# Wire-free robotic lawn mower with stereo camera

**Who needs it and why**
- Owners of small gardens who want the lawn kept short without burying a boundary wire. The mower finds edges and obstacles with a stereo camera.
- It joins our range of garden machines as the entry model. We plan 30,000 a year, and cost counts in every piece.

**What it must do**
- Mow 400 m² twice a week and climb 35 %.
- Cut a strip at least 160 mm wide. The owner sets the height by hand, without tools, at least from 25 to 50 mm.
- Run on a 20 V battery, draw 100 W at full load and work an hour on a charge.
- Stop mowing and go back to its dock when it rains.

**Size and mass**
- At most 700 x 420 x 270 mm and 9 kg, carried in one hand.

**Safety and abuse**
- EN 50636-2-107 applies. Blades stand still within 2 s of a stop, a lift or a tilt. Feet and fingers stay clear of them.
- A stop control that anyone can hit from above.
- It survives 150 N on its carrying grip, a 150 N palm on the stop control, 300 N when it runs into a wall, and a 3 N m twist on any hand control.
- It stays outdoors all season in sun and rain, and is hosed down: IP45.

**What it must fit**
- Our present dock: 21 V, 1.1 A, with sprung contacts for two blades 2.5 mm thick, 112 mm apart, on top of the nose, their upper edge 169 mm above the ground.
- The magnetic strip that we sell for closing off flower beds.

**Who makes it**
- Our works and regular suppliers cast, forge, machine, weld and press metal, mould and form plastics and rubber, print prototypes, coat, heat-treat and assemble electronics. Standard parts come from catalogues.

---

## What the lawn asks of the drive

I plan for 7.8 kg, or 76.5 N. On a 35 % slope gravity pulls back with 25 N, and I add a tenth of the weight for grass: 33 N. On wheels of 100 mm radius, that is 33 x 0.1 / 2 = 1.65 N m each. A 36 mm planetary gearmotor with 2.5 N m rated and 4.5 N m peak covers it. At 30 rpm the mower runs at 0.31 m/s.

Two driven rear wheels and one front caster stand on any ground without rocking, and turn on the spot. Four driven wheels would grip better, but two more gearmotors (0.86 kg) and two more wheels (about half a kilo each) bring the mower to some 9.5 kg, over the limit. I estimate that two thirds of the weight rests on the driven wheels. The slope then needs a grip of 33 / 51 = 0.65, so each tread gets 48 lugs, 9 mm high, in two staggered rows.

## Where the cutter goes

The gearmotors reach inwards to 24 mm from the middle, so the cutter cannot share the axle line. I put it 190 mm ahead. That makes the body 606 mm long, within the 700 allowed.

The blades sweep 180 mm. Their tips stay about 97 mm inside the mower's widest point, 70 mm inside the flanks beside the disc and 149 mm behind the nose, to keep feet away. The price is an uncut strip at walls. Two discs side by side would narrow it, but a second 50 W motor breaks the power limit: one disc, two 20 W wheel motors and 10 W for electronics already make 100 W.

A rigid steel bar of 160 x 40 x 2 mm would hold about 11 J at 3,000 rpm. I choose three swinging blades of 2.6 g. Each holds about 0.7 J and folds back when it meets a stone. Each pulls on its pivot with 0.0026 x 0.072 x 314² = 18 N, so the pivots screw into flanged brass inserts that cannot pull down through the disc.

A guard round the disc reaches 8 mm below the blades and moves with them. Its front is a comb with slots 9 mm wide at the foot and about 7 at the top, to let grass in and keep fingers out.

## Setting the height without moving the dock contacts

Raising the whole body on its wheels would carry the charging contacts out of the dock. So only the cutting unit moves. A screw thread would need several turns and would tie the unit down. I use a drum with an internal ramp, turned by a dial directly above the cutter. The motor's cup rests on the ramp by its own weight, so it can ride up over a mound.

The ramp climbs 40 mm in 320 degrees, which gives 20 to 60 mm of cut. At 39.5 mm radius its slope is 40 / 221 = 0.18, and friction alone may not hold that. The unit weighs about 8 N and turns the drum back with 8 x 0.0395 x 0.18 = 0.06 N m. A sprung 6 mm ball in one of nine holes resists with about 0.19 N m.

At its highest the cup ends 1 mm under the drum's driver plate. Above these come the lid and the dial, whose top is at 239 mm. This stack settles the height of the mower.

The 3 N m twist ends on pegs 40 mm from the axis: 75 N, or about 30 MPa at the foot of a 4 mm acetal peg.

## Keeping water out of a hole that moves

Tub and lid form one sealed room for the motors and boards. A sponge cord between them is squeezed from 4 to 2.8 mm, and all lid screws stand outside it.

A rubbing seal round the 60 mm cup has 188 mm of lip. At 0.05 N per mm it would drag with 9 N and hold the 8 N unit up. A rubber bellows closes the gap without rubbing. I estimate its pull at 3 N at the lowest setting. The cup runs on six short lands in an acetal tower, greased with silicone, because dry lands could jam under a side push.

The wheel shafts have lip seals, the dial an O-ring and the battery hatch a foam gasket. Only the two charging leads leave the room, through a grommet. A membrane vent evens the pressure.

## Wheels on steel hubs

A ball bearing in each motor flange carries the wheel 35 mm outboard. With three times the static 26 N, the 8 mm shaft sees 78 x 35.5 / 50 = 55 MPa.

Peak torque presses on the shaft's flats with up to 75 MPa, about the strength of glass-filled polypropylene. A turned steel hub therefore stands between shaft and wheel. The blade disc uses the same hub.

## Feeling a wall, a lift and a hand

The bumper slides back 12 mm against two springs, with 10 N at rest and 23 N at the end, and swings when a corner is hit. Linear Hall sensors inside the tub follow its magnets and report 1 mm of travel.

At full speed the mower carries 0.5 x 7.8 x 0.314² = 0.38 J. Low obstacles use the whole stroke, which takes 0.20 J. An upright wall reaches the shell's nose after about 4 mm, so there the shell takes most of the blow.

The caster drops 5 mm when the nose is lifted and moves a magnet away from its sensor. The red stop bar is a hinged lever, so it goes down wherever it is pressed, and it lands on six pins. Stop, lift or tilt brakes all motors, and a latch then cuts the drivers' gate supply.

A lift by the rear grip leaves the caster loaded, so the blades turn until the tilt passes 30 degrees, with the wheels some 160 mm up. The rear needs its own lift sensor on the same latch; how it feels the wheels leave the ground has to be worked out, and it costs a lead and an input.

## Power and leads

Five cells of 2.5 Ah at 18 V hold 45 Wh. At an estimated mean of 40 W, that is 1.1 hours.

The main board lies between the wheels, near the motors. The blade motor's 4 mm lead rolls in a loop of 25 mm radius, which follows 50 mm of travel. Five leads to the upper half have service loops, so it can stand 150 mm up while plugged. Two electrodes beside the keypad feel rain, and a magnetometer low in the nose finds the strip.

## Making 30,000 a year

This volume pays for moulds. Thermoformed covers would need cheaper tools, but would have no bosses inside.

- The covers that the sun reaches are mostly ASA, the hidden tub and lid ABS, and the bumper PC-ABS for impact, which needs a UV-stabilised grade.
- Glass-filled polyamide carries the shaft bearings, the caster and the blades. The height drum, its driver and the guide tower are acetal.
- Walls are mostly 2.5 to 3.5 mm. Several openings formed where the mould halves meet lean 3 to 4 degrees.
- Treads and bellows are pressed in EPDM. Hubs are turned from hexagon bar, blades blanked, hardened and ground, and the caster's pins headed.

Motors, battery, camera, bearings, seals and screws are bought.

## Building and opening it

The cutting unit, drives, caster and main board go into the tub. Covers, camera, keypad and dial are built on the lid. The halves meet on two dowels and are screwed from below. Bumper, tail, wheels and battery follow. The owner changes blades from below, and the battery sits behind its own hatch.

## Check against the brief

- **Size:** met, about 606 x 373 x 240 mm of the 700 x 420 x 270 allowed. **Mass:** 7.8 kg planned of the 9 allowed, carried by one grip at the rear. The wheel brakes and the rear lift sensor come on top and may add 1.2 kg at most.
- **Cut:** met, 180 mm wide (at least 160 asked), 20 to 60 mm high (25 to 50 asked).
- **Area:** to be tested. If half of 220 m² per charge is lost to overlap, 400 m² takes four charges, about 15 hours with charging.
- **Slope:** torque met, 1.65 of the 2.5 N m rated; grip to be tested; standing still after a stop not met. There is no parking brake, only gear drag and shorted windings, and after a stop the latch opens the windings too, so the mower could roll into someone. At the 9 kg allowed the slope pulls with 29 N, so each driven wheel needs a brake that holds at least 29 x 0.1 / 2, or 1.5 N m, without power, and the mower must still keep to 100 W and run its hour. The brake's kind and place have to be worked out: the gearmotors' inner ends are only 48 mm apart, and the battery's leads pass between them.
- **Supply:** 20 V met. Full load is 100 W before the wheel brakes draw anything, so the controller must take their share off the motors, and the total must be checked with them; short peaks of the motors go higher. **One hour:** 1.1 by calculation without the brakes, to be tested with them.
- **Blade stop:** estimated 0.4 s, to be tested; not met when the mower is lifted by its rear grip. **Feet, fingers and the rest of EN 50636-2-107:** to be tested.
- **Grip, 150 N:** shared stiffly by the six rear panel screws, it puts about 93 N on each of the last two; to be tested. **Stop control:** met, on top and pressed from above; its 150 N and the wall's 300 N are to be tested.
- **3 N m twist:** the peg holds, with 30 MPa against about 60 for acetal. The dial's ASA shaft isn't shown to: it is cored for its screw and only 9 mm across the flats. Its stress has to be worked out, and the shaft made thicker or of a stronger plastic if it falls short.
- **IP45 and a season outdoors:** to be tested.
- **Dock, strip and rain:** contacts match the dock, 2.5 mm thick, 112 mm apart, upper edge at 169 mm; charging from its 21 V, 1.1 A, sensing and the return in rain to be tested.
- **Edges and obstacles:** how surely the camera finds them is to be tested.
- **Cost:** not costed; pieces and moulds must be priced before release.

Weak spots remain. The strip along walls stays uncut. A blow on the shell alone is left to the camera, the inertial unit and the wheel current; unless trials show that these stop the mower, the shell needs a contact sensor of its own. The height slide depends on its grease and on a bellows that stays soft in the cold, so it must be proven in frost and with worn grease.

The model that follows has neither the rear lift sensor nor the wheel brakes yet. Please don't release the mower for sale until both are built in and tested.

design.py (build123d, millimetres) builds the pieces and their assembly, and ends with product, the parts list, where each made piece names the folder of its shop programs. Its other words: bodies: what moves as one, the first standing still; joins: how the copies of a body hold; joints: a tree, each at 0 in the pose drawn; after: joints that move first; holds_by: the pair that keeps a setting, or hand, or load; lifted: off the floor for this move; stops: copies that meet at the end of a range; followers: pushed along until they touch; rolls: how it runs on the floor; springs: their two ends; cables: drawn only; order: each copy with the way it comes from, and how far; show: about six seconds of the product at work; along: threaded on before the wire is fixed; slings: cloth or cord fast to two bodies; yearly: how many are made in a year; spec: the ratings, loads, sizes and flows of such a product; turn: leaves its place by turning; drives: what moves each axis. Part 1 of 4:

FILE: design.py
import functools
import itertools
import math

from build123d import *


# Frame: x to the mower's left, y to its rear, origin on the lawn under the middle of the axle.
AXLE_Z = 100
CASE, WALL, SKIN, TRIM = 3.5, 3, 3, 2.5  # walls of tub and lid, of flanges, of the large covers and of the small ones
DRAFT, PIN_DRAFT = 1.5, 0.6
SHUT_OFF, TIGHT_SHUT_OFF = 4, 3  # the lean of faces where the halves of a mould shut on each other
COVE, RIB_COVE, SMALL_COVE = 1.5, 0.7, 0.5  # inside corners: between walls, at the roots of ribs and bosses, and where room is tight
BOSS_D, PILOT_D, CLEAR_D = 8, 2.8, 4  # for 3.5 mm thread-forming screws
SMALL_BOSS_D, SMALL_PILOT_D, SMALL_CLEAR_D = 6.5, 2.3, 3.4  # for 2.9 mm ones

# Shell: rings of corners from the nose backwards, and how far each corner is rounded (before, after)
SHELL_RINGS = (
    ((38, -426, 50), (102, -412, 50), (147, -350, 50), (176, -283, 50), (160, -163, 50), (187, -158, 50), (187, -80, 50)),
    ((37, -424, 130), (100, -411, 130), (145, -349, 130), (174, -282, 129), (158, -161, 126), (185, -156, 124), (185, -80, 122)),
    ((32, -404, 143), (96, -391, 147), (133, -340, 146), (163, -280, 139), (153, -157, 140), (152, -122, 143), (150, -80, 145)),
    ((30, -334, 174), (80, -334, 174), (92, -314, 174), (100, -266, 174), (94, -157, 174), (94, -122, 174), (94, -80, 174)),
)
SHELL_ROUNDS = ((0.45, 0.45), (0.3, 0.24), (0.45, 0.45), (0.35, 0.22), (0.04, 0.16), (0.22, 0.12), None)
SKIRT_EDGE = ((-440, 100), (-262, 93), (-202, 98), (-195, 97), (-157, 68), (-100, 60), (-60, 60))  # y, z
FENDER_EDGE = ((-106.5, 40), (-108, 66), (-114, 92), (-120, 200))  # y, z; it leans 3 degrees at least
RECESS_RINGS = (  # the bevelled seat of the white panel
    ((90, -350, 137), (109, -347, 137), (137, -315, 137), (157, -276, 137), (144, -90, 137), (94, -90, 137)),
    ((90, -359, 153), (112, -355, 148), (141, -319, 142), (161, -277, 138), (147, -90, 141), (88, -90, 153)),
    ((76, -410, 186), (140, -470, 186), (230, -380, 186), (250, -290, 186), (200, -90, 186), (70, -90, 186)),
)
RECESS_ROUNDS = ((0.03, 0.45), (0.45, 0.2), (0.4, 0.4), (0.45, 0.12), None, None)
SHELL_OPENING = ((92, -333.5, 3), (107.5, -292, 0), (113.5, -270, 20), (113.5, -60, 0))  # under the ledges
DRAIN_W, DRAIN_Y, DRAIN_Z = 26, -352, 167  # the gutter under the camera
NOSE_TAB_W, NOSE_TAB_Z = 16, 92
FIN_X, FIN_T = 56, 2.5
FIN_EDGE = ((-395, 154), (-378, 168), (-367, 169), (-363, 166))  # y, z
FIN_ROOT_Z, FIN_FOOT_Z, FIN_FOOT, FIN_SCREW_Y = 142.5, 135, (17, 12, 11), -372  # the foot's reach, width and screw

# Bumper: lower edge, top of the wall, top of the ribbed band, deck
BUMPER_RINGS = (
    ((38, -429, 57), (104, -413, 57), (149, -351, 56), (177, -283, 55), (169, -238, 54), (166, -222, 54), (145, -118, 52)),
    ((38, -428, 82), (103, -412, 82), (148, -350, 82), (176, -283, 82), (168, -238, 81), (164, -222, 81), (135, -118, 81)),
    ((36, -416, 92), (96, -402, 92), (138, -344, 92), (164, -281, 92), (157, -232, 91), (157, -220, 95), (134, -118, 95)),
    ((36, -415, 103), (95, -401, 103), (137, -344, 103), (163, -281, 103), (156, -231, 103), (155, -219, 103), (133, -118, 103)),
)
BUMPER_ROUNDS = ((0.45, 0.45), (0.3, 0.24), (0.45, 0.45), (0.35, 0.5), None, None, None)
BUMPER_EDGE = ((-450, 57), (-262, 54), (-110, 50))  # y, z
BUMPER_END_Y, BUMPER_DECK_Z = -126, 103
BAND_PITCH, BAND_RIB = 5, (1.8, 1.3)  # ribs of the band: pitch; width and height

# White panel: rows of y, half width, height of the crown, fullness
PANEL_BASE_Z = 110
PANEL_ROWS = ((-372, 92, 183, 1.9), (-345, 130, 200, 1.9), (-311, 160, 199, 1.8), (-270, 172, 209, 1.8), (-228, 167, 223, 1.8), (-180, 163, 230, 1.85),
              (-125, 157, 236, 2), (-70, 156, 234, 2.6), (-15, 158, 232, 3.2), (45, 158, 233, 3.4), (105, 158, 231, 3.4))
TAIL_RINGS = (  # the scoops before the wheel arches, and the rounded tail
    ((180, -390, 140), (180, -205, 140), (105, -108, 140), (105, 48, 140), (58, 94, 140)),
    ((179, -390, 222), (179, -215, 222), (103, -110, 222), (103, 47, 222), (57, 92, 222)),
    ((178, -390, 245), (178, -219, 245), (97, -113, 245), (88, 34, 245), (50, 76, 245)),
)
TAIL_ROUNDS = (None, None, (0.25, 0.12), (0.14, 0.45), (0.5, 0.45))
SCOOP_Z = 158
PANEL_EDGE = ((-372, 174), (-349, 152.5), (-343, 150.5), (-311, 146), (-272, 141), (-240, 139.5), (-112, 144.5), (-106, 154), (-86, 172), (-62, 188), (-34, 203), (-20, 205), (120, 205))  # y, z
TIP_RINGS = (  # the two rounded tips beside the nose
    ((50, -230, 95), (81, -290, 95), (92, -378, 95), (200, -358, 95), (200, 150, 95)),
    ((60, -224, 245), (86, -280, 245), (100, -323, 245), (198, -298, 245), (198, 148, 245)),
)
TIP_ROUNDS = (None, (0.2, 0.3), (0.3, 0.12), None, None)
TIP_END = ((-288.5, 135), (-235, 135), (-235, 183), (-280, 183))  # y, z; cut from their inner walls, which so end square
HANDLE_SLOT = ((0, 46, 150), (44, 39, 60), (72, 22, 6), (72, 54, 12), (44, 68, 60), (0, 74, 150))
HANDLE_LIP_Z, GRIP_RIBS = 219, range(-45, 46, 9)  # the ribs under the grip

# Top cover: rows of y, crease (x, z), foot of the facet (x, z)
COVER_ROWS = ((-372, 66, 220, 83, 191), (-335, 66, 222, 82, 194), (-295, 66, 224, 81, 198), (-250, 66, 226, 79, 205), (-195, 66, 228.5, 77, 214),
              (-135, 66, 230.5, 75, 222), (-75, 66, 232, 73, 227), (-10, 65, 233, 72, 229))
COVER_CROWN, COVER_END_Y, COVER_GAP = 2, -18, 0.8
HOOD_MOUTH = ((-364.5, 219.5), (-336, 174))  # y, z
COVER_EDGE = ((-328, 174), (-295, 182), (-250, 193), (-195, 204), (-135, 214), (-75, 220), (0, 223))  # y, z
DIAL_Y, DIAL_D, DIAL_RIM_Z, DIAL_TOP_Z = -190, 68, 227, 239
DIAL_SEAT = (40, 231, 35, 225)  # radius and height at the cover's top, and at the foot of the bevel
KEYPAD_Y, KEYPAD_SIZE, KEYPAD_Z = -58, (84, 58, 9), 229
KEY_Y, KEY_PITCH, KEY_SIZE = -40, 19, (13, 10)
RAIN_AT, RAIN_SIZE, RAIN_PITCH, RAIN_Z = (-57, -72), (12, 22, 5), 9, 227.8

# Stop bar
STOP_PLAN = ((0, -15, 400), (73, -16.5, 2), (74, 2, 14), (44, 31, 60), (0, 39, 120))
STOP_WAIST = ((0, -14.4, 400), (65, -15.8, 2), (68, 1, 12), (43, 30, 58), (0, 38.3, 118))
STOP_TOP = ((0, -13.4, 400), (62, -14.6, 2), (63, 0, 10), (40, 25, 54), (0, 33, 114))
STOP_Z = (221.5, 229.5, 234, 239.5)  # lower edge, shoulder, waist, top
STOP_WINGS = ((43, 239.6), (48.5, 237), (80, 235))  # x, z: the top steps down towards both ends
STOP_HINGE, STOP_HINGE_D, STOP_ARM, STOP_SWING = (58, -46), 5, (3, 5.5, 8), 3.4  # the arms: thickness, height at the hinge and at the bar
STOP_PIN, STOP_PIN_D, STOP_RESTS, STOP_MAGNET, STOP_TAB = (33, 13), 4.2, ((0, -7), (0, 28), (57, -7)), (16, 4), (75.5, -2)

# Wheel arches: rails of y, z at the inner and the outer edge
ARCH_X = (105.6, 149)
ARCH_RAILS = (((-105, 145), (-98, 161), (-84, 178), (-63, 194), (-38, 207), (-6, 219), (22, 224), (48, 226)),
              ((-108, 145), (-99, 161), (-84, 179), (-62, 197), (-37, 209), (-7, 219), (22, 223), (48, 223)))
ARCH_TAIL = ((100, 43, 0), (149, 17, 16))

# Camera
BEZEL_Y, LENS_Z, LENS_X = -336, 200, 29
WINDOW_SIZE, WINDOW_Y = (109, 26), -343
BEZEL_SCREWS = ((-61.5, 205), (61.5, 205), (0, 180))  # x, z
BEZEL_STEP, BEZEL_WELL = (198, 1), 8  # the raised lower face: its upper edge and height; the well of the screw in it

# Wheels, about their own axis from the middle of the tread
WHEEL_X, TREAD_W, TREAD_R, RIM_R, LUG_R = 163, 40, 91, 86.5, 100
CORE_R, TREAD_STRETCH, TREAD_LIP = 82, 0.6, 2.5  # under the tread
LUGS, LUG_ROOT, LUG_TIP = 24, 3.2, 1.8
SPOKES, SPOKE_ANGLE = 5, 92
FACE_PROFILE = ((0, 22), (28, 21.5), (73, 18.5), (75, 21), (77.5, 21), (86.2, 18.5))  # radius, height
FACE_EDGE_Z, FACE_WALL, PRY_NOTCH = 15.2, 2.2, (8, 2)
GATE_FLAT = 0.6  # on the face's rim, so that the gate's stub stays clear of the tread

# Rear guard
GUARD_PLAN = ((88, 145, 25), (128, 106, 14), (181, 106, 4), (181, 120, 6), (136, 156, 40), (64, 177, 120))  # behind the wheel
GUARD_Z = (73, 121)
GUARD_POST, GUARD_LEDGES = (162, 175, 2), (78, 96, 114)  # on its ends: the ledges begin, the post stands, how far both stand out; heights of the ledges
GUARD_SCREWS = ((35, 153), (120, 132))

# Tail cover: rings of corners from the wheels backwards
TAIL_COVER_RINGS = (
    ((116, 20, 121.5), (116, 106, 121.5), (137, 117, 121.5), (135, 146, 121.5), (56, 169, 121.5)),
    ((115, 20, 146), (115, 106, 146), (131, 118, 146), (129, 142, 146), (55, 165, 146)),
    ((104, 20, 164), (102, 92, 164), (99, 104, 164), (92, 116, 164), (46, 132, 164)),
    ((97, 20, 176), (94, 60, 176), (88, 72, 176), (80, 80, 176), (40, 84, 176)),
)
TAIL_COVER_ROUNDS, TAIL_COVER_Y = (None, (0.08, 0.3), (0.3, 0.25), (0.3, 0.12), (0.3, 0.3)), 40

# Tub and lid
RIM_PLAN = ((38, -372, 14), (78, -326, 40), (95, -270, 60), (95, 127, 22))  # outside of the tub's wall at its rim
RIM_Z, WING_Z, FLOOR_Z, SUMP_Z, SUMP_Y = 127, 124, 96, 52, (-86, -56)
RIM_W, SEAL_GROOVE, SEAL = 6.5, 4, (3, 4)  # width of the rim and of its groove; section of the sponge seal
GROOVE_Z, TONGUE = 122.6, (2.8, 1.6)  # floor of the groove; width and height of the lid's tongue
WING_PLAN = ((34, -407, 20), (108, -374, 20), (140, -308, 40), (149, -240, 40), (144, -138, 8), (90, -114, 0))
TAIL_PLAN = ((90, 100, 0), (127, 122, 6), (127, 139, 6), (48, 160, 8))
NOSE_SCREW, LID_SCREWS = (32, -383), ((77, -344), (106, -256), (106, -165), (106, -70), (106, 52), (60, 138))
EAR_W, EAR_WAYS = 16, ((-20, 23), (-40, 0), (-40, 0), (-16, 0), (-17, 0), (0, -24))  # from each lid screw along its gusset
LID_DOWEL, DOWEL_D, DOWEL_Z = (106, -205), 6, 146
WING_SCREWS, LEDGE_Z = ((128, -292), (138, -220), (128, -142)), RECESS_RINGS[0][0][2]
ARCH_SCREWS, HANDLE_SCREW, COVER_SCREWS = ((81, -17), (81, 22)), (78, 50), ((46, -268), (50, -104))
ARCH_PEGS, PEG_D = ((81, -4), (81, 9)), 4
ROOF_Z, SHOULDER_Z, APRON_Z = 216, 200, 172.5
SPINE_PLAN, SHOULDER_PLAN, APRON_PLAN = (136, 362, 6, (0, -145)), (182, 172, 16, (0, -14)), (132, 30, 4, (0, -319.8))
FINGER_WELL, FINGER_WELL_Z = (114, 80, 6, (0, 55)), 174  # under the handle
GROMMET_AT, VENT_AT, PORT_D = (30, -349), (-50, 100), 12
CHARGE_WIRE = (2, 1.6)  # diameter, and distance from the grommet's middle
BAY_PLAN, BAY_Z, HATCH_SCREWS = (102, 84, 4, (0, 69)), 78, ((0, 18.5), (59.5, 36), (59.5, 102), (0, 119.5))
BATTERY, BATTERY_Y, LEAD_HOLE = (98, 70, 22), 64, (28, 12, 4, (0, 35.5))  # five 18650 cells in a case
BATTERY_SOCKET, BATTERY_PAD = (24, 8, 4), (60, 20)
CABLE_FORKS, CABLE_FORK = ((79, -160), (79, -105)), (15, 126)  # where the leads are held: width and height of a fork
GASKET_T, GASKET_GAP = 3, 2  # foam gaskets and pad, free and squeezed
BATTERY_Z = BAY_Z - GASKET_GAP - BATTERY[2]
CAMERA_GASKET, HATCH_GASKET = (0, 3.6), (-0.2, 4.2)  # their inner and outer edge, from the opening's

# Bumper mounts
BUMPER_STROKE, BUMPER_YAW, BUMPER_PIVOT, GUIDE_D = 12, 1.2, (-400, 113), 7  # it slides back and swings about a pin: the pin's y and top
BUMPER_NOSE_Y = RIM_PLAN[0][1] - BUMPER_STROKE + 1.03  # the deck's edge meets the tub at the end of the stroke
BUMPER_OPENING = ((42, BUMPER_NOSE_Y, 16), (81, -337, 40), (101, -278, 60), (103, -100, 0))
BUMPER_GUIDES, GUIDE_WASHER = ((92, -360), (123, -184)), (4.3, 22, 1)
GUIDE_SLOTS = ((9.6, 0, 2.2), (15.9, 1, 3))  # width, and room beyond the stroke behind and before the boss
BUMPER_RIBS = (((50, -398), (112, -338), (120, -306), (120, -255), (120, -214), (116, -164)), ((62, -440), (160, -375), (190, -322), (190, -255), (190, -214), (190, -164)))  # inner and outer ends
SPRING_X, SPRING_Y, BUMPER_SPRING_Z, BUMPER_SPRING_L, DRIVER_HOLE = 112, -339, 112, 34, 9
BUMPER_MAGNET, BUMPER_MAGNET_SIZE, BUMPER_MAGNET_LAG = (70, -308), (8, 3), 4  # at rest it lies this far behind its sensor
ARM_PLAN, ARM_Z = ((63.5, -315, 2), (90.7, -315), (95.4, -301), (63.5, -301, 2)), 92  # the arms that carry the magnets under the tub's floor
BUMPER_SPRING = (0.9, 12, 8, 44)  # wire, outer diameter, active coils, free length
STOP_SPRING, DETENT_SPRING = (0.8, 12, 5, 25.5), (0.7, 5.6, 7, 16)
STOP_MAGNET_Z, SPIGOT = 220, (9.6, 5)  # the spigots of the stop springs: diameter and height

# Wheel drives
PAD_X, PAD_D, FLANGE_SIZE, FLANGE_SCREWS = 112, 44.6, (46, 62, 8), (14, 25)
GEAR_D, GEAR_L, MOTOR_L, GEAR_PCD, GEAR_PILOT = 36, 46, 42, 28, (16, 2)
SHAFT_D, SHAFT_FLATS = 8, 6.5
HUB_PLAY = (0.02, 0.07)  # a side: on the shaft's round, which centres the hub, and on its flats, which drive it
BEARING = (8, 16, 5, 10.6)  # 688: bore, outside, width, shoulder of the inner ring
BEARING_SEAT, BUSH_SEAT, REAM_STOCK = 15.97, 10, 0.3  # both are reamed after moulding
BEARING_AT, LIP_SEAL_AT, LIP_SEAL_W, FLANGE_L = 13, 18.5, 7, 26
HUB_L, HUB_D, HUB_HEX, HUB_T, HUB_PCD, HUB_PILOT = 14, 14, 30, 6, 21, (12, 3)
WHEEL_BORE = HUB_PILOT[0] + 0.2
SHAFT_END, HUB_WASHER = HUB_PILOT[1] - 0.1, (4.3, 12, 1)  # the shaft ends short, so that its screw clamps the hub against the ends of the flats
WEB_Z, TREAD_KEYS, WHEEL_RIBS = (-9, -6), 12, 12
HOOKS, HOOK_R, HOOK, HOOK_RELEASE = 4, 78, (2, 8, 0.7), 50  # thickness, width and barb of the wheel face's hooks; slope of the barb's back

# Cutting unit at 40 mm, coaxial with the dial
CUT_Z, CUT_RANGE, FLOAT = 40, 40, 10
BLADE, BLADE_EYE, BLADE_R, BLADE_BEVEL = (35, 18, 0.6), (5.3, 10), 64.5, 20  # the tips sweep 180
BLADE_SHOULDER, INSERT = (5, 1.1), (5.6, 6.3, 8.1, 8, 0.8)  # insert: hole, knurl, length, diameter and thickness of its flange
DISC_R, DISC_RIM_Z, DISC_HUB_Z = 77, 42, 47
DISC_DISH = ((19.8, DISC_HUB_Z), (24.8, DISC_RIM_Z + 1.2), (48, DISC_RIM_Z))  # radius and height of its underside
SKIRT_Z, COMB_Z, COMB_SLOTS, COMB_STEP, COMB_W = CUT_Z - 8, CUT_Z + 13, 15, 8, 9  # the guard's lower edge; in front it is a comb that lets grass pass, but no finger
GUARD_R, CUP_Z, CUP_TOP_Z, CUP_R = 96, 66, 168, 30
GATE_X, GATE_RELIEF = 18.5, (7, 0.6)  # cup and guard have their sprues on opposite sides, and each has a recess for the other's stub: diameter and depth
CUP_PLAY, LANDS, LAND_Z = 0.2, (60, 180, 300), 147  # the cup is parallel, and runs on three lands at the tower's foot and three at this height
BLADE_MOTOR, BLADE_MOTOR_PCD, BLADE_MOTOR_PILOT = (50, 52), 40, (22, 4.5)
WELL_R, WELL_Z = 49, 109  # the collar in the tub's floor that the boot hangs in
BOOT_R, BOOT_FOLDS, BOOT_T, BOOT_FLANGE = (36.5, 46), 9, 0.8, (26, 1.5, 1.2)  # flanges: bore of the lower one, thickness free and squeezed
TOWER_Z, TOWER_R, TOWER_EARS, TOWER_EAR_R = (98, 190), 54, (45, 135, 225, 315), 59
TOWER_SEAT_Z = WELL_Z + BOOT_FLANGE[2]
LEAD_D, LEAD_Y, LEAD_CLIP_Z, LEAD_LOOP_Z = 4, (-15, 34.8), 141, 151  # the motor's lead rolls in a loop between these two legs
CAM_Z, CAM_R, RAMP_Z, RAMP_END, LUG_T, LUG_REACH = 120, (38, 43.4, 47), 152, 166, 3, 41  # radii of the ramp's edge, and of the drum inside and outside
DETENTS, DETENT_STEP, DETENT_R, DETENT_HOLE, BALL_D, DETENT_TOP_Z = 9, 40, 40, 3.5, 6, 220
DETENT_HOUSING_D, DIAL_PEG_D = 10.6, 4
DIAL_TURN = (DETENTS - 1) * DETENT_STEP
DRIVER_Z, DRIVER_R, DIAL_SHAFT_D, DIAL_FLATS, FLATS_L = 199, 49.5, 14, 9, 6
CAM_TOP_Z, DOGS, DOG_L = DRIVER_Z - 0.4, ((90, 10), (270, 14)), (4, 10)  # the driver's dogs: angle and width; length of their flanks and with the point

# Caster
CASTER_Y, TRAIL, CASTER_D, CASTER_W, CASTER_DROP = -346, 24, 66, 26, 5
FORK_Z, FORK_W, SOCKET_Z = 72, 34, (65, 78)
STEM_D, STEM_COLLAR, STEM_TOP_Z, AXLE_D, AXLE_KNURL = 8, (14, 2), 116.5, 6, (6.25, 3.2)
CLIP_GROOVE, LIFT_POCKET = 0.8, (6.1, 2)
BUSH_PLAY = 0.15  # off stem and axle, which run in pressed-in bushes
HOUSING_Z, HOUSING_D, HOUSING_SCREW_X, CASTER_ROOF_Z = (81, 107), 16, 24, 121

# Boards
BOARD_T, KEYPAD_T, KEYPAD_INSET, KEY_H = 1.6, 0.3, 0.6, 0.5
MAIN_BOARD, MAIN_AT, MAIN_SCREWS = (156, 76), (0, 81, 90), ((44, -15), (44, 23))
MAIN_PLUGS = {"battery": (7, -31), "pack": (-8, -31), "left": (46, -30), "right": (-46, -30), "blade": (25, -30), "charge": (68, -31), "vision": (-67, -31), "display": (-25, -31),
              "lift": (70, -20), "left bumper": (70, -12), "strip": (-70, -20), "right bumper": (-70, -12), "left stop": (58, -20), "right stop": (-58, -20)}
DISPLAY_BOARD, DISPLAY_Z, DISPLAY_SCREWS, LAMP_Y, LAMP_WINDOW = (76, 50), 214.4, ((19, 9), (33, -19)), -70, (50, 9, 2)
DISPLAY_PLUG, RAIN_PLUG = (22, -2), (-24, -3)
KEYS = [((k - 1.5) * KEY_PITCH, KEY_Y) for k in range(4)]
SPRUE_AT, SPRUE_HOLE = (0, -55), 6  # the lid's sprue is drilled out under the keypad
VISION_BOARD, VISION_AT, VISION_SCREWS = (76, 52), (0, -284, 202), ((20, 19), (20, -19))
VISION_PLUGS = {"main": (32, 12), "camera": (32, -12)}
SOC, SPACER_L, SPREADER = (10, 0.9), 4, (48, 56, 1.5, 36)  # spreader: width, length, thickness, height of its wings
HALL_BOARD, HALL_SENSOR_X, HALL_PIN_X, HALL_PLUG_X = (36, 12), 14, 7, -11
HALLS = {"lift": (0, CASTER_Y + HALL_SENSOR_X, CASTER_ROOF_Z, -90), "strip": (-24, -305, 107, -90),
         **{name: (s * (BUMPER_MAGNET[0] - HALL_SENSOR_X), BUMPER_MAGNET[1] - BUMPER_MAGNET_LAG, 101, 90 - s * 90) for name, s in (("left bumper", 1), ("right bumper", -1))}}  # screw, turn
# The Hall switches are set to 11 mT. Stop bar: 7.5 up, 16 pressed. Caster: 20 loaded, 5 dropped.
# The bumper's sensors are linear: 16 mT at rest, and 3 less after 1 mm, which counts as a hit.
STOP_HALL_Z = 211
WINDOW_T, LENS_D, LENS_RING, LENS_GLAND = 1.5, 15, (16, 19.5, 0.5), (16.6, 1.3)  # gland for an O-ring 15 x 1
CAMERA_SCREW_X, CAMERA_DEPTH, CAMERA_BOARD = 10, 10, (84, 17)
SOLDER_TAG = (5.5, 0.3, 10.5)  # ring, thickness, reach of the eye
ELECTRODE = (2.5, 9, 5, 1.8)  # shank diameter and length, head diameter and height
RAIN_RIM = (1.2, 1.6)  # width and height of the rim that keeps water round the electrodes


# ---------------------------------------------------------------- shared ways of drawing

LOW = (Align.CENTER, Align.CENTER, Align.MIN)
HIGH = (Align.CENTER, Align.CENTER, Align.MAX)


def tan(degrees):
    return math.tan(math.radians(degrees))


def polar(r, degrees, about=(0, 0)):
    return about[0] + r * math.cos(math.radians(degrees)), about[1] + r * math.sin(math.radians(degrees))


def both(*places):
    """The places, and their mirror images on the right side."""
    return [(s * p[0], *p[1:]) for p in places for s in ((1, -1) if p[0] else (1,))]


def whole(half):
    """A symmetric outline from its left half."""
    return [*half, *((-p[0], *p[1:]) for p in reversed(half) if p[0])]


def outline(corners, grow=0.0, z=0.0, least=0.5):
    """A face through corners (x, y, radius), counter-clockwise, grown all round by grow; a radius shrinks no further than least."""
    points, stations = [Vector(c[0], c[1], z) for c in corners], []
    for k, p in enumerate(points):
        a, b = (p - points[k - 1]).normalized(), (points[(k + 1) % len(points)] - p).normalized()
        turn = math.atan2(a.cross(b).Z, a.dot(b))
        if abs(turn) < 1e-6:
            continue
        out = (a + b).cross(Vector(0, 0, 1)).normalized()
        p, r = p + out * (grow / math.cos(turn / 2)), corners[k][2] if len(corners[k]) > 2 else 0
        r = max(r + math.copysign(1, turn) * grow, least) if r else 0
        leg, sag = r * abs(math.tan(turn / 2)), math.copysign(r / math.cos(turn / 2) - r, turn)
        stations.append((p - a * leg, p - out * sag, p + b * leg, r))
    edges = []
    for k, (first, middle, last, r) in enumerate(stations):
        if (first - stations[k - 1][2]).length > 1e-6:
            edges.append(Edge.make_line(stations[k - 1][2], first))
        if r:
            edges.append(Edge.make_three_point_arc(first, middle, last))
    return Face(Wire(edges))


def oblong(width, length, radius, at=(0, 0)):
    return [(at[0] + sx * width / 2, at[1] + sy * length / 2, radius) for sx, sy in ((1, -1), (1, 1), (-1, 1), (-1, -1))]


def block(corners, z0, z1, grow=0.0, draft=DRAFT, least=0.5):
    """The outline at z0, drawn to z1; it narrows by the draft on its way."""
    if not draft:
        return Solid.extrude(outline(corners, grow, z0, least), (0, 0, z1 - z0))
    return Solid.make_loft([outline(corners, grow, z0, least).outer_wire(), outline(corners, grow - abs(z1 - z0) * tan(draft), z1, least).outer_wire()], ruled=True)


def across(profile, x0=-250, x1=250):
    """A side view (y, z) drawn across the mower."""
    return Solid.extrude(Face(Wire.make_polygon([(x0, y, z) for y, z in profile])), (x1 - x0, 0, 0))


def under(edge):
    """All that lies under a line of the side view."""
    return across([(edge[0][0], -50), *edge, (edge[-1][0], -50)])


def height_at(edge, y):
    """The height of a line of the side view."""
    (y0, z0), (y1, z1) = next(pair for pair in zip(edge, edge[1:]) if y <= pair[1][0])
    return z0 + (z1 - z0) * (y - y0) / (y1 - y0)


def posts(places, d, root, tip, draft=PIN_DRAFT):
    """Round bosses or core pins along z: d across at the tip, thicker by the draft at the root."""
    wide = d / 2 + abs(tip - root) * tan(draft)
    way = (0, 0, 1 if tip > root else -1)
    if not draft:
        return [Solid.make_cylinder(d / 2, abs(tip - root), Plane((x, y, root), z_dir=way)) for x, y in places]
    return [Solid.make_cone(wide, d / 2, abs(tip - root), Plane((x, y, root), z_dir=way)) for x, y in places]


def bores(places, d, z0, z1):
    return posts(places, d, z0, z1, 0)


def pilots(places, d, mouth, floor):
    """Cored holes that narrow by the draft from d, a little way inside their mouth."""
    return posts(places, d - 2 * (abs(floor - mouth) - 4) * tan(PIN_DRAFT), mouth, floor)


def rib(a, b, root, tip, t=1.6):
    """A rib along z from a to b in plan: t thick at its tip."""
    a, b = Vector(*a), Vector(*b)
    side = (b - a).normalized().cross(Vector(0, 0, 1)) * (t / 2)
    return block([(p.X, p.Y) for p in (a + side, b + side, b - side, a - side)], tip, root, draft=-PIN_DRAFT)


def turned(profile):
    """A profile (radius, z) turned about z."""
    return Solid.revolve(Face(Wire.make_polygon([(r, 0, z) for r, z in profile])), 360, Axis.Z)


def inside_edges(shape, least=30, way=1):
    """The edges where two faces meet in an inside corner, turning by more than so many degrees; with way -1, in an outside corner."""
    sides, found = {}, []
    for face in shape.faces():
        for edge in face.edges():
            sides.setdefault(edge, []).append((face, edge))
    for (a, edge), (b, _) in (pair for pair in sides.values() if len(pair) == 2):
        m, n = (face.normal_at(edge.position_at(0.5)) for face in (a, b))
        if m.get_angle(n) > least and m.cross(n).dot(edge.tangent_at(0.5)) * way < 0:
            found.append(edge)
    return ShapeList(found).sort_by(Axis((0, 0, 0), (1, math.e, math.pi)))  # along a skew line, so that no two edges tie


def outside_edges(shape):
    return inside_edges(shape, way=-1)


def root_edges(builder):
    """The inside corners that the last feature made."""
    last = set(builder.edges(Select.LAST))
    return [edge for edge in inside_edges(builder.part) if edge in last]


def footed(feature, z):
    """A rib or boss that stands free on a floor at z, with the blend round its foot."""
    box = feature.bounding_box()
    solid = feature.fuse(block(oblong(box.size.X + 2, box.size.Y + 2, 0, tuple(box.center())), z - 1, z, draft=0))
    return solid.fillet(RIB_COVE, inside_edges(solid))


def crowned(solid, radius, way=1):
    """A solid with the edge of its top rounded; with way -1, that of its bottom."""
    return solid.fillet(radius, solid.faces().sort_by(Axis.Z)[-1 if way > 0 else 0].edges())


def ring_net(rings, rounds, inset):
    """Control points of a skin through rings of corners, set in by inset. The first and last ring stay level."""
    net = []
    for ring in rings:
        corners, row = [Vector(*p) for p in ring], []
        for k, p in enumerate(corners):
            row += [p + (corners[k - 1] - p) * rounds[k][0], p, p + (corners[(k + 1) % len(corners)] - p) * rounds[k][1]] if rounds[k] else [p]
        net.append(row)
    if not inset:
        return net
    moved = []
    for j, row in enumerate(net):
        moved.append([])
        for k, p in enumerate(row):
            ups = [net[i + 1][k] - net[i][k] for i in (j - 1, j) if 0 <= i < len(net) - 1]
            normals = [along.cross(up).normalized() for along in (p - row[k - 1], row[(k + 1) % len(row)] - p) for up in ups]
            shift = Vector()
            for _ in range(12):
                shift += sum((n * (-inset - n.dot(shift)) for n in normals), Vector()) / len(normals)
            if j in (0, len(net) - 1):
                shift += ups[0] * (((-inset if j else -1) - shift.Z) / ups[0].Z)
            moved[-1].append(p + shift)
    return moved


def ring_skin(rings, rounds, inset=0.0, symmetric=True, blend=0):
    """A faceted body with rounded corners, lofted through rings of corners. With inset: the room inside it, open below.
    With blend: the crease along the ring of that number is rounded."""
    if symmetric:
        rings, rounds = [whole(r) for r in rings], [*rounds, *(r and r[::-1] for r in reversed(rounds))]
    net, spans, k = [[*row, row[0]] for row in ring_net(rings, rounds, inset)], [], 0
    for r in rounds:
        for steps in (2, 1) if r else (1,):
            spans.append(slice(k, k + steps + 1))
            k += steps
    wires = [Wire([Edge.make_bezier(*row[s]) if len(row[s]) == 3 else Edge.make_line(*row[s]) for s in spans]) for row in net]
    if not blend:
        return Solid.make_loft(wires, ruled=True)
    low, high = ([p + (q - p).normalized() * COVE for p, q in zip(net[blend], net[blend + way])] for way in (-1, 1))
    bands = [*itertools.pairwise([*net[:blend], low]), (low, net[blend], high), *itertools.pairwise([high, *net[blend + 1:]])]
    return Solid(Shell([Face(wires[0]), Face(wires[-1]), *(Face.make_bezier_surface([row[s] for row in band]) for band in bands for s in spans)]))


# ---------------------------------------------------------------- the outer body

@functools.cache
def shell_body(inset=0.0):
    """Nose, skirt and fenders, with the seats of the white panel and the gutter."""
    floor = [[(x, y, z - inset + (inset > 0)) for x, y, z in RECESS_RINGS[0]], *RECESS_RINGS[1:]]
    recess = ring_skin(floor, RECESS_ROUNDS, -inset, symmetric=False)
    gutter = block(oblong(DRAIN_W, 60, 2, (0, DRAIN_Y + 20)), DRAIN_Z - inset, DRAIN_Z + 20, inset, -12)
    return ring_skin(SHELL_RINGS, SHELL_ROUNDS, inset, blend=1 if inset else 0).cut(recess, recess.mirror(Plane.YZ), gutter)


def shell_trims():
    """What is cut away below the skirt, and what above and behind it."""
    behind = across([*FENDER_EDGE, (0, FENDER_EDGE[-1][1]), (0, FENDER_EDGE[0][1])])
    return under(SKIRT_EDGE), [behind, block(whole(SHELL_OPENING), LEDGE_Z - SKIN, 200, draft=-SHUT_OFF)]


FIN_SCREWS = [(x + FIN_FOOT[2], FIN_SCREW_Y) for x in (FIN_X, -FIN_X)]


def fin_seat(x, grow=0.0):
    (y0, _), (y1, _) = FIN_EDGE[0], FIN_EDGE[-1]
    return block(oblong(FIN_T + 4, y1 - y0 + 10, 3, (x, (y0 + y1) / 2)), 130, 175, grow, 1)


def make_shell():
    below, above = shell_trims()
    (y0, _), (y1, _) = FIN_EDGE[0], FIN_EDGE[-1]
    nose_y = SHELL_RINGS[1][0][1]
    with BuildPart() as shell:
        add(shell_body())
        add(shell_body(SKIN), mode=Mode.SUBTRACT)
        add([below, *above], mode=Mode.SUBTRACT)
        fillet(inside_edges(shell.part, 45).filter_by_position(Axis.Z, LEDGE_Z - SKIN, LEDGE_Z - 0.5), RIB_COVE)  # under the ledges
        fillet(inside_edges(shell.part).filter_by_position(Axis.Z, LEDGE_Z - 0.01, LEDGE_Z + 0.01).filter_by_position(Axis.Y, -400, RECESS_RINGS[0][3][1]), COVE)  # under the panel's tips
        # raised seats of the charging fins
        add([fin_seat(x).intersect(shell_body(SKIN / 2).moved(Pos(0, 0, 2.6))).solid().cut(shell_body(SKIN / 2)) for x in (FIN_X, -FIN_X)])
        # the tab that shows under the middle of the nose
        add(block(oblong(NOSE_TAB_W, 2.4, 1, (0, nose_y + 2.2)), NOSE_TAB_Z, 128, draft=-PIN_DRAFT))
        # bosses for the tub and for the fins
        for places, d, tip in ((both(NOSE_SCREW), BOSS_D, RIM_Z + WALL), (FIN_SCREWS, SMALL_BOSS_D, FIN_FOOT_Z + FIN_T)):
            add([p.intersect(shell_body(SKIN / 2)).solid() for p in posts(places, d, 170, tip)])
            fillet(root_edges(shell), RIB_COVE)
        add(pilots(both(NOSE_SCREW), PILOT_D, RIM_Z + WALL, RIM_Z + WALL + 19), mode=Mode.SUBTRACT)
        add(pilots(FIN_SCREWS, SMALL_PILOT_D, FIN_FOOT_Z + FIN_T, FIN_FOOT_Z + FIN_T + 16), mode=Mode.SUBTRACT)
        add([block(oblong(FIN_T + 0.3, y1 - y0 + 0.4, 0, (x, (y0 + y1) / 2)), 140, 170, draft=0) for x in (FIN_X, -FIN_X)], mode=Mode.SUBTRACT)
        add(bores(both(*WING_SCREWS), CLEAR_D + 0.5, LEDGE_Z - SKIN - 1, LEDGE_Z + 0.5), mode=Mode.SUBTRACT)
    return shell.part


@functools.cache
def bumper_body(inset=0.0):
    foot = [(x + (x - x1) * (z - 30) / (z1 - z), y + (y - y1) * (z - 30) / (z1 - z), 30) for (x, y, z), (x1, y1, z1) in zip(*BUMPER_RINGS[:2])]
    return ring_skin([foot, *BUMPER_RINGS[1:]], BUMPER_ROUNDS, inset, blend=1 if inset else 2)


def bumper_trims():
    behind = across([(BUMPER_END_Y + 2, 20), (BUMPER_END_Y - 6, 120), (0, 120), (0, 20)])
    return under(BUMPER_EDGE), [behind, block(whole(BUMPER_OPENING), 80, 120, draft=-1)]


def band_ribs():
    """Wedges that run up the bumper's sloping band, at an even pitch."""
    low, high = (row[:13] for row in ring_net([whole(r) for r in BUMPER_RINGS[1:3]], [*BUMPER_ROUNDS, *(r and r[::-1] for r in reversed(BUMPER_ROUNDS))], 0))

    def spot(row, t):
        k, f = divmod(t, 1)
        k = int(k)
        if k == 0:
            return Vector(row[0].X * f, row[0].Y, row[0].Z)
        a = row[3 * ((k - 1) // 2):]
        return a[0] * (1 - f) ** 2 + a[1] * (2 * f * (1 - f)) + a[2] * f * f if k % 2 else a[2] + (a[3] - a[2]) * f

    ribs, run, (width, height) = [], BAND_PITCH / 2, BAND_RIB
    for t in (i / 100 for i in range(1, 890)):
        along = spot(low, t) - spot(low, t - 0.01)
        run += along.length
        if run >= BAND_PITCH:
            run -= BAND_PITCH
            a, b, side = spot(low, t), spot(high, t), along.normalized()
            out, back = side.cross(b - a).normalized(), (b - a).normalized()
            ends = [(a + back * 0.6, -0.2), (b + back * 0.8, height)]
            ribs.append(Solid.make_loft([Wire.make_polygon([p - side * width * 0.6 - out * 0.8, p + side * width * 0.6 - out * 0.8, p + side * width * 0.3 + out * h, p - side * width * 0.3 + out * h]) for p, h in ends], ruled=True))
    return ribs + [r.mirror(Plane.YZ) for r in ribs]


def make_bumper():
    (below, above), (magnet, high) = bumper_trims(), BUMPER_MAGNET_SIZE
    with BuildPart() as bumper:
        add(crowned(bumper_body(), COVE + SKIN))
        add(crowned(bumper_body(SKIN), COVE), mode=Mode.SUBTRACT)
        add([below, *above], mode=Mode.SUBTRACT)
        add([rib(a, b, BUMPER_DECK_Z - 1, BUMPER_EDGE[0][1] + 8, 1.8).intersect(bumper_body(SKIN / 2)).solid() for a, b in zip(both(*BUMPER_RIBS[0]), both(*BUMPER_RIBS[1]))])
        fillet(root_edges(bumper), RIB_COVE)
        # the pin that it swings about
        pivot, (_, pin_top) = [(0, BUMPER_PIVOT[0])], BUMPER_PIVOT
        features = posts(pivot, GUIDE_D, BUMPER_DECK_Z - 1, pin_top - 2) + posts(pivot, GUIDE_D - 2.3, pin_top - 2, pin_top, 30)
        # cages that hold the return springs squeezed until the tub's blades take them over
        r, rear, root, tip = BUMPER_SPRING[1] / 2, SPRING_Y + BUMPER_SPRING_L + 2.1, BUMPER_DECK_Z - 1, BUMPER_SPRING_Z + 5
        for x in (SPRING_X, -SPRING_X):
            features += [rib((x - r - 1, SPRING_Y - 1.2), (x + r + 1, SPRING_Y - 1.2), root, tip, 2.2), rib((x, SPRING_Y - 1), (x, rear - BUMPER_STROKE - 5), root, BUMPER_SPRING_Z - r)]
            for s in (1, -1):
                features += [rib((x + s * (r + 1.4), SPRING_Y - 2.3), (x + s * (r + 1.4), rear + 1), root, tip, 1.8), rib((x + s * 3.8, rear), (x + s * (r + 1), rear), root, tip, 2)]
        add(features)
        fillet(inside_edges(bumper.part).filter_by_position(Axis.Z, BUMPER_DECK_Z - 0.1, BUMPER_DECK_Z + 0.1), RIB_COVE)
        # the pin's core, and holes for a driver on the tub's screws
        holes = posts(pivot, 2.6, BUMPER_DECK_Z - SKIN, pin_top - 3) + bores(both(NOSE_SCREW, *LID_SCREWS[:3], *WING_SCREWS), DRIVER_HOLE, BUMPER_DECK_Z - SKIN - 0.5, BUMPER_DECK_Z + 1)
        # windows for the tub's guide bosses: it rests against the front two, and the rear two end its swing
        for guide, (width, behind, before) in zip(BUMPER_GUIDES, GUIDE_SLOTS):
            length = GUIDE_D + BUMPER_STROKE + behind + before
            holes += [block(oblong(width, length, GUIDE_D / 2 - 0.1, (x, y + GUIDE_D / 2 + behind - length / 2)), 90, 105, draft=0) for x, y in both(guide)]
        add(holes, mode=Mode.SUBTRACT)
        # arms and cups of the magnets
        arm = block(ARM_PLAN, ARM_Z - TRIM, BUMPER_DECK_Z - 1, draft=-1).cut(above[1].split(Plane.XY.offset(ARM_Z)))
        arm = arm.fillet(COVE, inside_edges(arm)).fuse(*posts([BUMPER_MAGNET], magnet + 3.4, ARM_Z, ARM_Z + high)).cut(*bores([BUMPER_MAGNET], magnet + 0.1, ARM_Z, ARM_Z + high))
        add([arm, arm.mirror(Plane.YZ), *band_ribs()])
    return bumper.part


@functools.cache
def canopy(inset=0.0):
    """The vault that the white panel is cut from."""

    def spot(row, degrees):
        y, half, top, n = row
        c, s = polar(1, degrees)
        return Vector(half * math.copysign(abs(c) ** (2 / n), c), y, PANEL_BASE_Z + (top - PANEL_BASE_Z) * s ** (2 / n))

    wires = []
    for k, row in enumerate(PANEL_ROWS):
        before, after = PANEL_ROWS[max(k - 1, 0)], PANEL_ROWS[min(k + 1, len(PANEL_ROWS) - 1)]
        points = []
        for a in range(2, 180, 11):
            p = spot(row, a) - (spot(after, a) - spot(before, a)).cross(spot(row, a + 1) - spot(row, a - 1)).normalized() * inset
            along = spot(after, a) - spot(before, a)
            points.append(p + along * ((row[0] - p.Y) / along.Y))
        foot = [Vector(p.X, p.Y, PANEL_BASE_Z - 10 - inset) for p in (points[-1], points[0])]
        corners = [points[-1], *foot, points[0]]
        wires.append(Wire([Edge.make_spline(points, parameters=list(range(len(points)))), *(Edge.make_line(a, b) for a, b in zip(corners, corners[1:]))]))
    return Solid.make_loft(wires)


@functools.cache
def panel_body(inset=0.0):
    scoops = Solid.make_box(500, 700, 200, Plane((-250, -450, SCOOP_Z - inset))).cut(ring_skin(TAIL_RINGS, TAIL_ROUNDS, inset))
    return canopy(inset).intersect(ring_skin(TIP_RINGS, TIP_ROUNDS, inset)).solid().cut(scoops, block(whole(HANDLE_SLOT), HANDLE_LIP_Z - 8, 245, inset, -3))


def panel_trims():
    """What is cut away below the panel and the handle's lip, and the openings for the cover and the stop bar."""
    edge = [(x + COVER_GAP + 0.4, y) for y, _, _, x, _ in COVER_ROWS[1:-1]]
    opening = whole([(edge[0][0] + 1, -380), *edge, (COVER_ROWS[-1][3] + COVER_GAP + 0.4, COVER_END_Y + 4)])
    return [under(PANEL_EDGE), block(whole(HANDLE_SLOT), HANDLE_LIP_Z - 20, HANDLE_LIP_Z, 5, 0)], [block(opening, 120, 250, -0.9, -PIN_DRAFT), block(whole(STOP_PLAN), 215, 250, 1.3, 0)]


def tip_ends():
    return across(TIP_END, -TIP_RINGS[1][1][0], TIP_RINGS[1][1][0])


def make_side_panel():
    below, above = panel_trims()
    with BuildPart() as panel:
        add(panel_body())
        add(panel_body(SKIN), mode=Mode.SUBTRACT)
        add([*below, *above], mode=Mode.SUBTRACT)
        fillet(inside_edges(panel.part), COVE)
        add(tip_ends(), mode=Mode.SUBTRACT)
        # screw bosses, and the pads that keep the stop bar in
        for places, foot in ((both(*WING_SCREWS), LEDGE_Z), (both(*ARCH_SCREWS), SHOULDER_Z + TRIM), (both(HANDLE_SCREW), SHOULDER_Z)):
            add([p.intersect(panel_body(SKIN / 2)).solid() for p in posts(places, BOSS_D, foot + 45, foot)])
            fillet(root_edges(panel), RIB_COVE)
            add([p.intersect(panel_body(SKIN * 0.8)).solid() for p in pilots(places, PILOT_D, foot, foot + 32)], mode=Mode.SUBTRACT)
        add([rib((x, y - 4), (x, y + 4), STOP_Z[0] + TRIM + 3, STOP_Z[0] + TRIM, 2.4) for x, y in both((STOP_TAB[0] + 2, STOP_TAB[1]))])
        # ribs that fill the grip, so that the fingers bear on more than its edges
        add([rib((x, HANDLE_SLOT[3][1] + 6), (x, 100), 240, HANDLE_LIP_Z, 1.5).intersect(panel_body(SKIN / 2)).solid() for x in GRIP_RIBS])
    return panel.part


@functools.cache
def cover_body(inset=0.0):
    wires = []
    for y, x1, z1, x2, z2 in COVER_ROWS:
        half = [(x2 + (z2 - 160) * tan(2), 160 - inset), (x2, z2), (x1, z1), (0, z1 + 2 * COVER_CROWN)]
        lines = [Vector(*a) - Vector(*b) for a, b in zip(half, half[1:])]
        normals = [Vector(v.Y, -v.X).normalized() for v in lines]
        shifts = [normals[0], *((m + n) / (1 + m.dot(n)) for m, n in zip(normals, normals[1:])), Vector(0, -1 / abs(normals[-1].Y))]
        foot, facet, crease, crown = (Vector(p[0] + s.X * inset, y, p[1] + s.Y * inset) for p, s in zip(half, shifts))
        flip = lambda p: Vector(-p.X, p.Y, p.Z)
        corners = [flip(crease), flip(facet), flip(foot), foot, facet, crease]
        wires.append(Wire([Edge.make_bezier(crease, crown, flip(crease)), *(Edge.make_line(a, b) for a, b in zip(corners, corners[1:]))]))
    return Solid.make_loft(wires)


def cover_trims():
    end, lean = COVER_ROWS[-1][-1], 20 * tan(SHUT_OFF)  # the rear edge leans
    behind = across([(COVER_END_Y + lean, end - 20), (COVER_END_Y - lean, end + 20), (60, end + 20), (60, end - 20)])
    y, z = HOOD_MOUTH[0]
    before = across([(-400, z), (y, z), (y + 2, 300), (-400, 300)])
    return under([(-400, z), *HOOD_MOUTH, *COVER_EDGE]), [before, behind]


def cover_wells(grow=0.0):
    """The bevelled wells of the dial and the keypad; grown, the plastic round them."""
    r1, z1, r0, z0 = DIAL_SEAT
    rise = 12
    wide = r0 + (r1 - r0) * rise / (z1 - z0)
    if grow:
        dial = turned([(0, z0 - 1.5), (r0 + grow - 1, z0 - 1.5), (wide + grow, z0 + rise), (0, z0 + rise)])
    else:
        dial = turned([(0, z0 - 3), (r0, z0 - 3), (r0, z0), (wide, z0 + rise), (0, z0 + rise)])
    pad = oblong(*KEYPAD_SIZE, (0, KEYPAD_Y))
    keypad = [block(pad, KEYPAD_Z, KEYPAD_Z + rise, grow - 1, -40)] if grow else [block(pad, KEYPAD_Z + 0.9, KEYPAD_Z + rise, 0, -40), block(pad, KEYPAD_Z - 3, KEYPAD_Z + 0.9, 0, 0)]
    return [dial.moved(Pos(0, DIAL_Y)), *keypad]


def dial_ticks():
    """One tick for each 5 mm of cutting height."""
    r1, z1, r0, z0 = DIAL_SEAT
    slope = math.degrees(math.atan2(z1 - z0, r1 - r0))
    tick = Solid.make_box(4, 1.2, 1, Plane((-2, -0.6, -0.4)))
    return [Pos(0, DIAL_Y) * Rot(0, 0, 180 + k * DETENT_STEP) * Pos((r0 + r1) / 2 - 0.4, 0, (z0 + z1) / 2 - 0.5) * Rot(0, -slope, 0) * tick for k in range(DETENTS)]


def make_top_cover():
    below, above = cover_trims()
    with BuildPart() as cover:
        add(cover_body())
        add(cover_body(TRIM).cut(*cover_wells(3.2)), mode=Mode.SUBTRACT)
        add([below, *above], mode=Mode.SUBTRACT)
        fillet(inside_edges(cover.part), COVE)
        # screw bosses
        add([p.intersect(cover_body(TRIM / 2)).solid() for p in posts(both(*COVER_SCREWS), SMALL_BOSS_D, 240, ROOF_Z)])
        fillet(inside_edges(cover.part), RIB_COVE)
        add(cover_wells(), mode=Mode.SUBTRACT)
        add(dial_ticks(), mode=Mode.SUBTRACT)
        add(block(oblong(*RAIN_SIZE, RAIN_AT), 222, 240, 0.5, 0), mode=Mode.SUBTRACT)
        add([p.intersect(cover_body(TRIM * 0.8)).solid() for p in pilots(both(*COVER_SCREWS), SMALL_PILOT_D, ROOF_Z, 240)], mode=Mode.SUBTRACT)
        # ribs that keep the stop bar's hinge in its forks
        add([rib((x - 3, y), (x + 3, y), 240, STOP_Z[0] + STOP_ARM[1] + 0.2).intersect(cover_body(TRIM / 2)).solid() for x, y in both(STOP_HINGE)])
    return cover.part


@functools.cache
def arch_body(inset=0.0):
    """The room under a wheel arch's upper face."""
    wires = []
    for x, lean, rail in zip((ARCH_X[0] + inset, ARCH_X[1] + 2 + inset), (tan(PIN_DRAFT + 0.1), 0), ARCH_RAILS):
        curve = Edge.make_spline([(x, y, z) for y, z in [(rail[0][0] - 4, rail[0][1] - 20), *rail]], parameters=list(range(len(rail) + 1)))
        points = [curve.position_at(k / 10) + curve.tangent_at(k / 10).cross(Vector(1, 0, 0)) * inset for k in range(11)]
        foot = [Vector(x, p.Y, 100 - inset) for p in (points[-1], points[0])]
        points, foot = ([p + Vector((p.Z - rail[0][1]) * lean, 0, 0) for p in row] for row in (points, foot))
        corners = [points[-1], *foot, points[0]]
        wires.append(Wire([Edge.make_spline(points, parameters=list(range(11))), *(Edge.make_line(a, b) for a, b in zip(corners, corners[1:]))]))
    return Solid.make_loft(wires, ruled=True)


def arch_trims(side_draft=PIN_DRAFT, grow=0.0):
    """What is cut away below the arch, and its plan; the tail's edge leans."""
    foot, crest, wires = ARCH_RAILS[0][0][1], ARCH_RAILS[1][-1][1], []
    below = under([(-130, foot), (-99, foot), *((y + 6, z - 6) for y, z in ARCH_RAILS[0][1:4]), (-28, SHOULDER_Z), (70, SHOULDER_Z)])
    for z in (100, 260):
        out, back = (crest - z) * tan(side_draft), (crest - z) * tan(SHUT_OFF)
        (x0, y0, _), (x1, y1, r) = ARCH_TAIL
        wires.append(outline([(60, -130), (x1 + out, -130), (x1 + out, y1 + back - out * (y0 - y1) / (x1 - x0), r), (x0, y0 + back), (60, y0 + back)], grow - 0.3, z).outer_wire())
    return below, Solid.make_loft(wires, ruled=True)

def make_left_arch():
    below, plan = arch_trims()
    (x, y0), (_, y1) = ARCH_SCREWS
    with BuildPart() as arch:
        add(arch_body())
        add(arch_body(WALL), mode=Mode.SUBTRACT)
        add(below, mode=Mode.SUBTRACT)
        add(plan, mode=Mode.INTERSECT)
        # the shelf that is clamped between the lid and the panel
        add(block([(x - 6, y0 - 7, 4), (ARCH_X[0] + 2, y0 - 7), (ARCH_X[0] + 2, y1 + 7), (x - 6, y1 + 7, 4)], SHOULDER_Z, SHOULDER_Z + TRIM, draft=0))
        fillet(inside_edges(arch.part), COVE)
        add(bores(ARCH_SCREWS, CLEAR_D, SHOULDER_Z - 1, SHOULDER_Z + TRIM + 1) + bores(ARCH_PEGS, PEG_D + 0.3, SHOULDER_Z - 1, SHOULDER_Z + TRIM + 1), mode=Mode.SUBTRACT)
    return arch.part


def make_right_arch():
    with BuildPart() as arch:
        add(mirror(make_left_arch(), Plane.YZ, mode=Mode.PRIVATE))
    return arch.part


def stop_body(inset=0.0):
    foot, shoulder, waist, top = STOP_Z
    rings = ((STOP_PLAN, 0, foot - (inset > 0)), (STOP_PLAN, -0.3, shoulder - inset * 0.7), (STOP_WAIST, 0, waist - inset * 0.6), (STOP_TOP, inset * 0.1, top - inset))
    bar = Solid.make_loft([outline(whole(plan), grow - inset, z, COVE).outer_wire() for plan, grow, z in rings], ruled=True)
    step = [*((x - inset * 0.2, z - inset) for x, z in STOP_WINGS), (STOP_WINGS[-1][0], top + 5), (STOP_WINGS[0][0] - 1, top + 5)]
    wing = Solid.extrude(Face(Wire.make_polygon([(x, -40, z) for x, z in step])), (0, 100, 0))
    return bar.cut(wing, wing.mirror(Plane.YZ))


def make_stop_bar():
    """A lever on a hinge under the top cover, so that it goes down wherever it is pressed."""
    (foot, *_, top), (t, low, high), hinge_y = STOP_Z, STOP_ARM, STOP_HINGE[1]
    with BuildPart() as bar:
        add(stop_body())
        # arms and hinge pins
        side_view = under([(hinge_y - 5, foot + low), (hinge_y + 3, foot + low), (STOP_PLAN[1][1], foot + high), (0, foot + high)])
        for x, y in both(STOP_HINGE):
            add(rib((x, y - 3.2), (x, STOP_PLAN[0][1] + 1), foot, foot + high + 1, t - 0.2).intersect(side_view).solid())
            add(Solid.make_cylinder(STOP_HINGE_D / 2, t + 6, Plane((x - t / 2 - 3, y, foot), z_dir=(1, 0, 0))))
        add(stop_body(TRIM), mode=Mode.SUBTRACT)
        fillet(inside_edges(bar.part).filter_by_position(Axis.Z, STOP_WINGS[-1][1] - TRIM + 0.5, top), RIB_COVE)
        # tabs under the panel, pins that land on the lid, spigots of the springs and magnet sockets
        add([block(oblong(8, 8, 1, p), foot, foot + TRIM, draft=0) for p in both(STOP_TAB)])
        for x, y in both(STOP_PIN, *STOP_RESTS):
            root = top if abs(x) < STOP_WINGS[0][0] else height_at(STOP_WINGS, abs(x))
            add(posts([(x, y)], STOP_PIN_D, root - 1, ROOF_Z + (y + STOP_PIN_D / 2 - hinge_y) * math.sin(math.radians(STOP_SWING))))
        add(posts(both(STOP_MAGNET), 9.4, top - 1, STOP_MAGNET_Z))
        fillet(root_edges(bar), RIB_COVE)
        add(rib((0, STOP_PLAN[0][1]), (0, STOP_PLAN[-1][1]), top, foot + 1, 1.2).intersect(stop_body(TRIM / 2)).solid())  # ties the middle pins to both walls
        add([rib(polar(SPIGOT[0] / 2, a, p), polar(SPIGOT[0] / 2, a + 180, p), top - 1, top - TRIM - SPIGOT[1], 1.4) for p in both(STOP_PIN) for a in (0, 90)])
        add(bores(both(STOP_MAGNET), 6.1, STOP_MAGNET_Z, STOP_MAGNET_Z + 3), mode=Mode.SUBTRACT)
        add(posts(both(STOP_MAGNET), 4.6, STOP_MAGNET_Z, top - TRIM), mode=Mode.SUBTRACT)
    return bar.part


def guard_body(inset=0.0):
    foot, top = GUARD_Z
    rings = ((0, foot - (inset > 0)), (-1, top - 3 - inset * 0.4), (-3.5 + inset * 0.6, top - inset))
    return Solid.make_loft([outline(whole(GUARD_PLAN), grow - inset, z).outer_wire() for grow, z in rings], ruled=True)


def make_rear_guard():
    foot, top = GUARD_Z
    with BuildPart() as guard:
        add(guard_body())
        # a post and three ledges on each end, behind the wheel
        (inner, post, proud), face = GUARD_POST, GUARD_PLAN[2][1]
        add([rib((x, face - proud), (x, face + 2), foot, top - 4, 2.4) for x, in both((post,))])
        add([block(oblong(post - inner, proud + 1.5, 0, p), z, z + 2, draft=0) for p in both(((inner + post) / 2, face + 1.25 - proud / 2)) for z in GUARD_LEDGES])
        add(guard_body(SKIN), mode=Mode.SUBTRACT)
        add([rib((x, 100), (x, 190), top - 2, foot + 10).intersect(guard_body(SKIN / 2)).solid() for x, in both((18,), (55,), (95,), (150,))])
        add(bores(both(*GUARD_SCREWS), CLEAR_D, top - 5, top + 1), mode=Mode.SUBTRACT)
    return guard.part


@functools.cache
def tail_body(inset=0.0):
    return ring_skin(TAIL_COVER_RINGS, TAIL_COVER_ROUNDS, inset, blend=1 if inset else 0)


def tail_trims():
    """The open front, and the way through for the lid's shoulders."""
    edge = [(TAIL_COVER_Y + (z - RIM_Z) * tan(TIGHT_SHUT_OFF), z) for z in (100, 200)]
    return [across([(0, 100), *edge, (0, 200)]), block(oblong(*SHOULDER_PLAN), TAIL_COVER_RINGS[2][0][2], SHOULDER_Z, -0.4, -SHUT_OFF)]


def make_tail_cover():
    """Closes the back between the handle and the rear guard."""
    with BuildPart() as tail:
        add(tail_body())
        add([tail_body(SKIN), *tail_trims()], mode=Mode.SUBTRACT)
        add([p.intersect(tail_body(SKIN / 2)).solid() for p in posts(both(*GUARD_SCREWS), BOSS_D, WING_Z + 40, WING_Z)])
        fillet(root_edges(tail), RIB_COVE)
        add([p.intersect(tail_body(SKIN * 0.8)).solid() for p in pilots(both(*GUARD_SCREWS), PILOT_D, WING_Z, WING_Z + 36)], mode=Mode.SUBTRACT)
    return tail.part


def make_dial():
    """About its own axis, at its height in the mower. The grip lies along x."""
    with BuildPart() as dial:
        add(dial_body())
        add(dial_body(TRIM), mode=Mode.SUBTRACT)
        fillet(inside_edges(dial.part, 45), COVE)
        # the shaft with two flats
        shaft, = posts([(0, 0)], DIAL_SHAFT_D - 0.05, DIAL_TOP_Z, DRIVER_Z + WALL)
        add(shaft.cut(bores([(0, 0)], DIAL_D, DIAL_RIM_Z, DIAL_TOP_Z + 1)[0].cut(dial_body(TRIM / 2))))
        add([block(oblong(16, 4, 0, (0, s * (DIAL_FLATS / 2 + 2))), DRIVER_Z + WALL, DRIVER_Z + WALL + FLATS_L, draft=PIN_DRAFT) for s in (1, -1)], mode=Mode.SUBTRACT)
        add(pilots([(0, 0)], 5, DRIVER_Z + WALL, DIAL_TOP_Z - TRIM), mode=Mode.SUBTRACT)
    return dial.part


def dial_body(inset=0.0):
    r = DIAL_D / 2 - inset
    cap = turned([(0, ROOF_Z - (inset > 0)), (r + 0.3, ROOF_Z - (inset > 0)), (r, DIAL_RIM_Z - inset * 0.7), (r - 6, DIAL_RIM_Z + 2 - inset), (0, DIAL_RIM_Z + 3 - inset)])
    sections = ((DIAL_RIM_Z - 1 - inset, 31, 13, 0), (DIAL_RIM_Z + 6 - inset * 0.5, 27, 8.5, 0), (DIAL_TOP_Z - 2 - inset * 0.6, 23, 7, 0), (DIAL_TOP_Z - inset, 18, 5, inset * 0.6))
    grip = Solid.make_loft([outline(oblong(2 * a, 2 * b, b * 0.9), more - inset, z).outer_wire() for z, a, b, more in sections])
    return cap.fuse(grip)


PEDESTAL = oblong(KEYPAD_SIZE[0] + 4, KEYPAD_SIZE[1] + 4, KEYPAD_SIZE[2] + 2, (0, KEYPAD_Y))


def make_keypad():
    """A film with embossed keys, stuck on the lid's pedestal all round each of its openings. The lamps shine through it."""
    with BuildPart() as keypad:
        add(block(oblong(*KEYPAD_SIZE), 0, KEYPAD_T, -KEYPAD_INSET, 0))
        add([block(oblong(*KEY_SIZE, 2.5, (x, y - KEYPAD_Y)), KEYPAD_T, KEYPAD_T + KEY_H, 0.12, 45) for x, y in KEYS])
        add([block(oblong(*KEY_SIZE, 2.5, (x, y - KEYPAD_Y)), 0, KEY_H, 0, 45) for x, y in KEYS], mode=Mode.SUBTRACT)
    return keypad.part
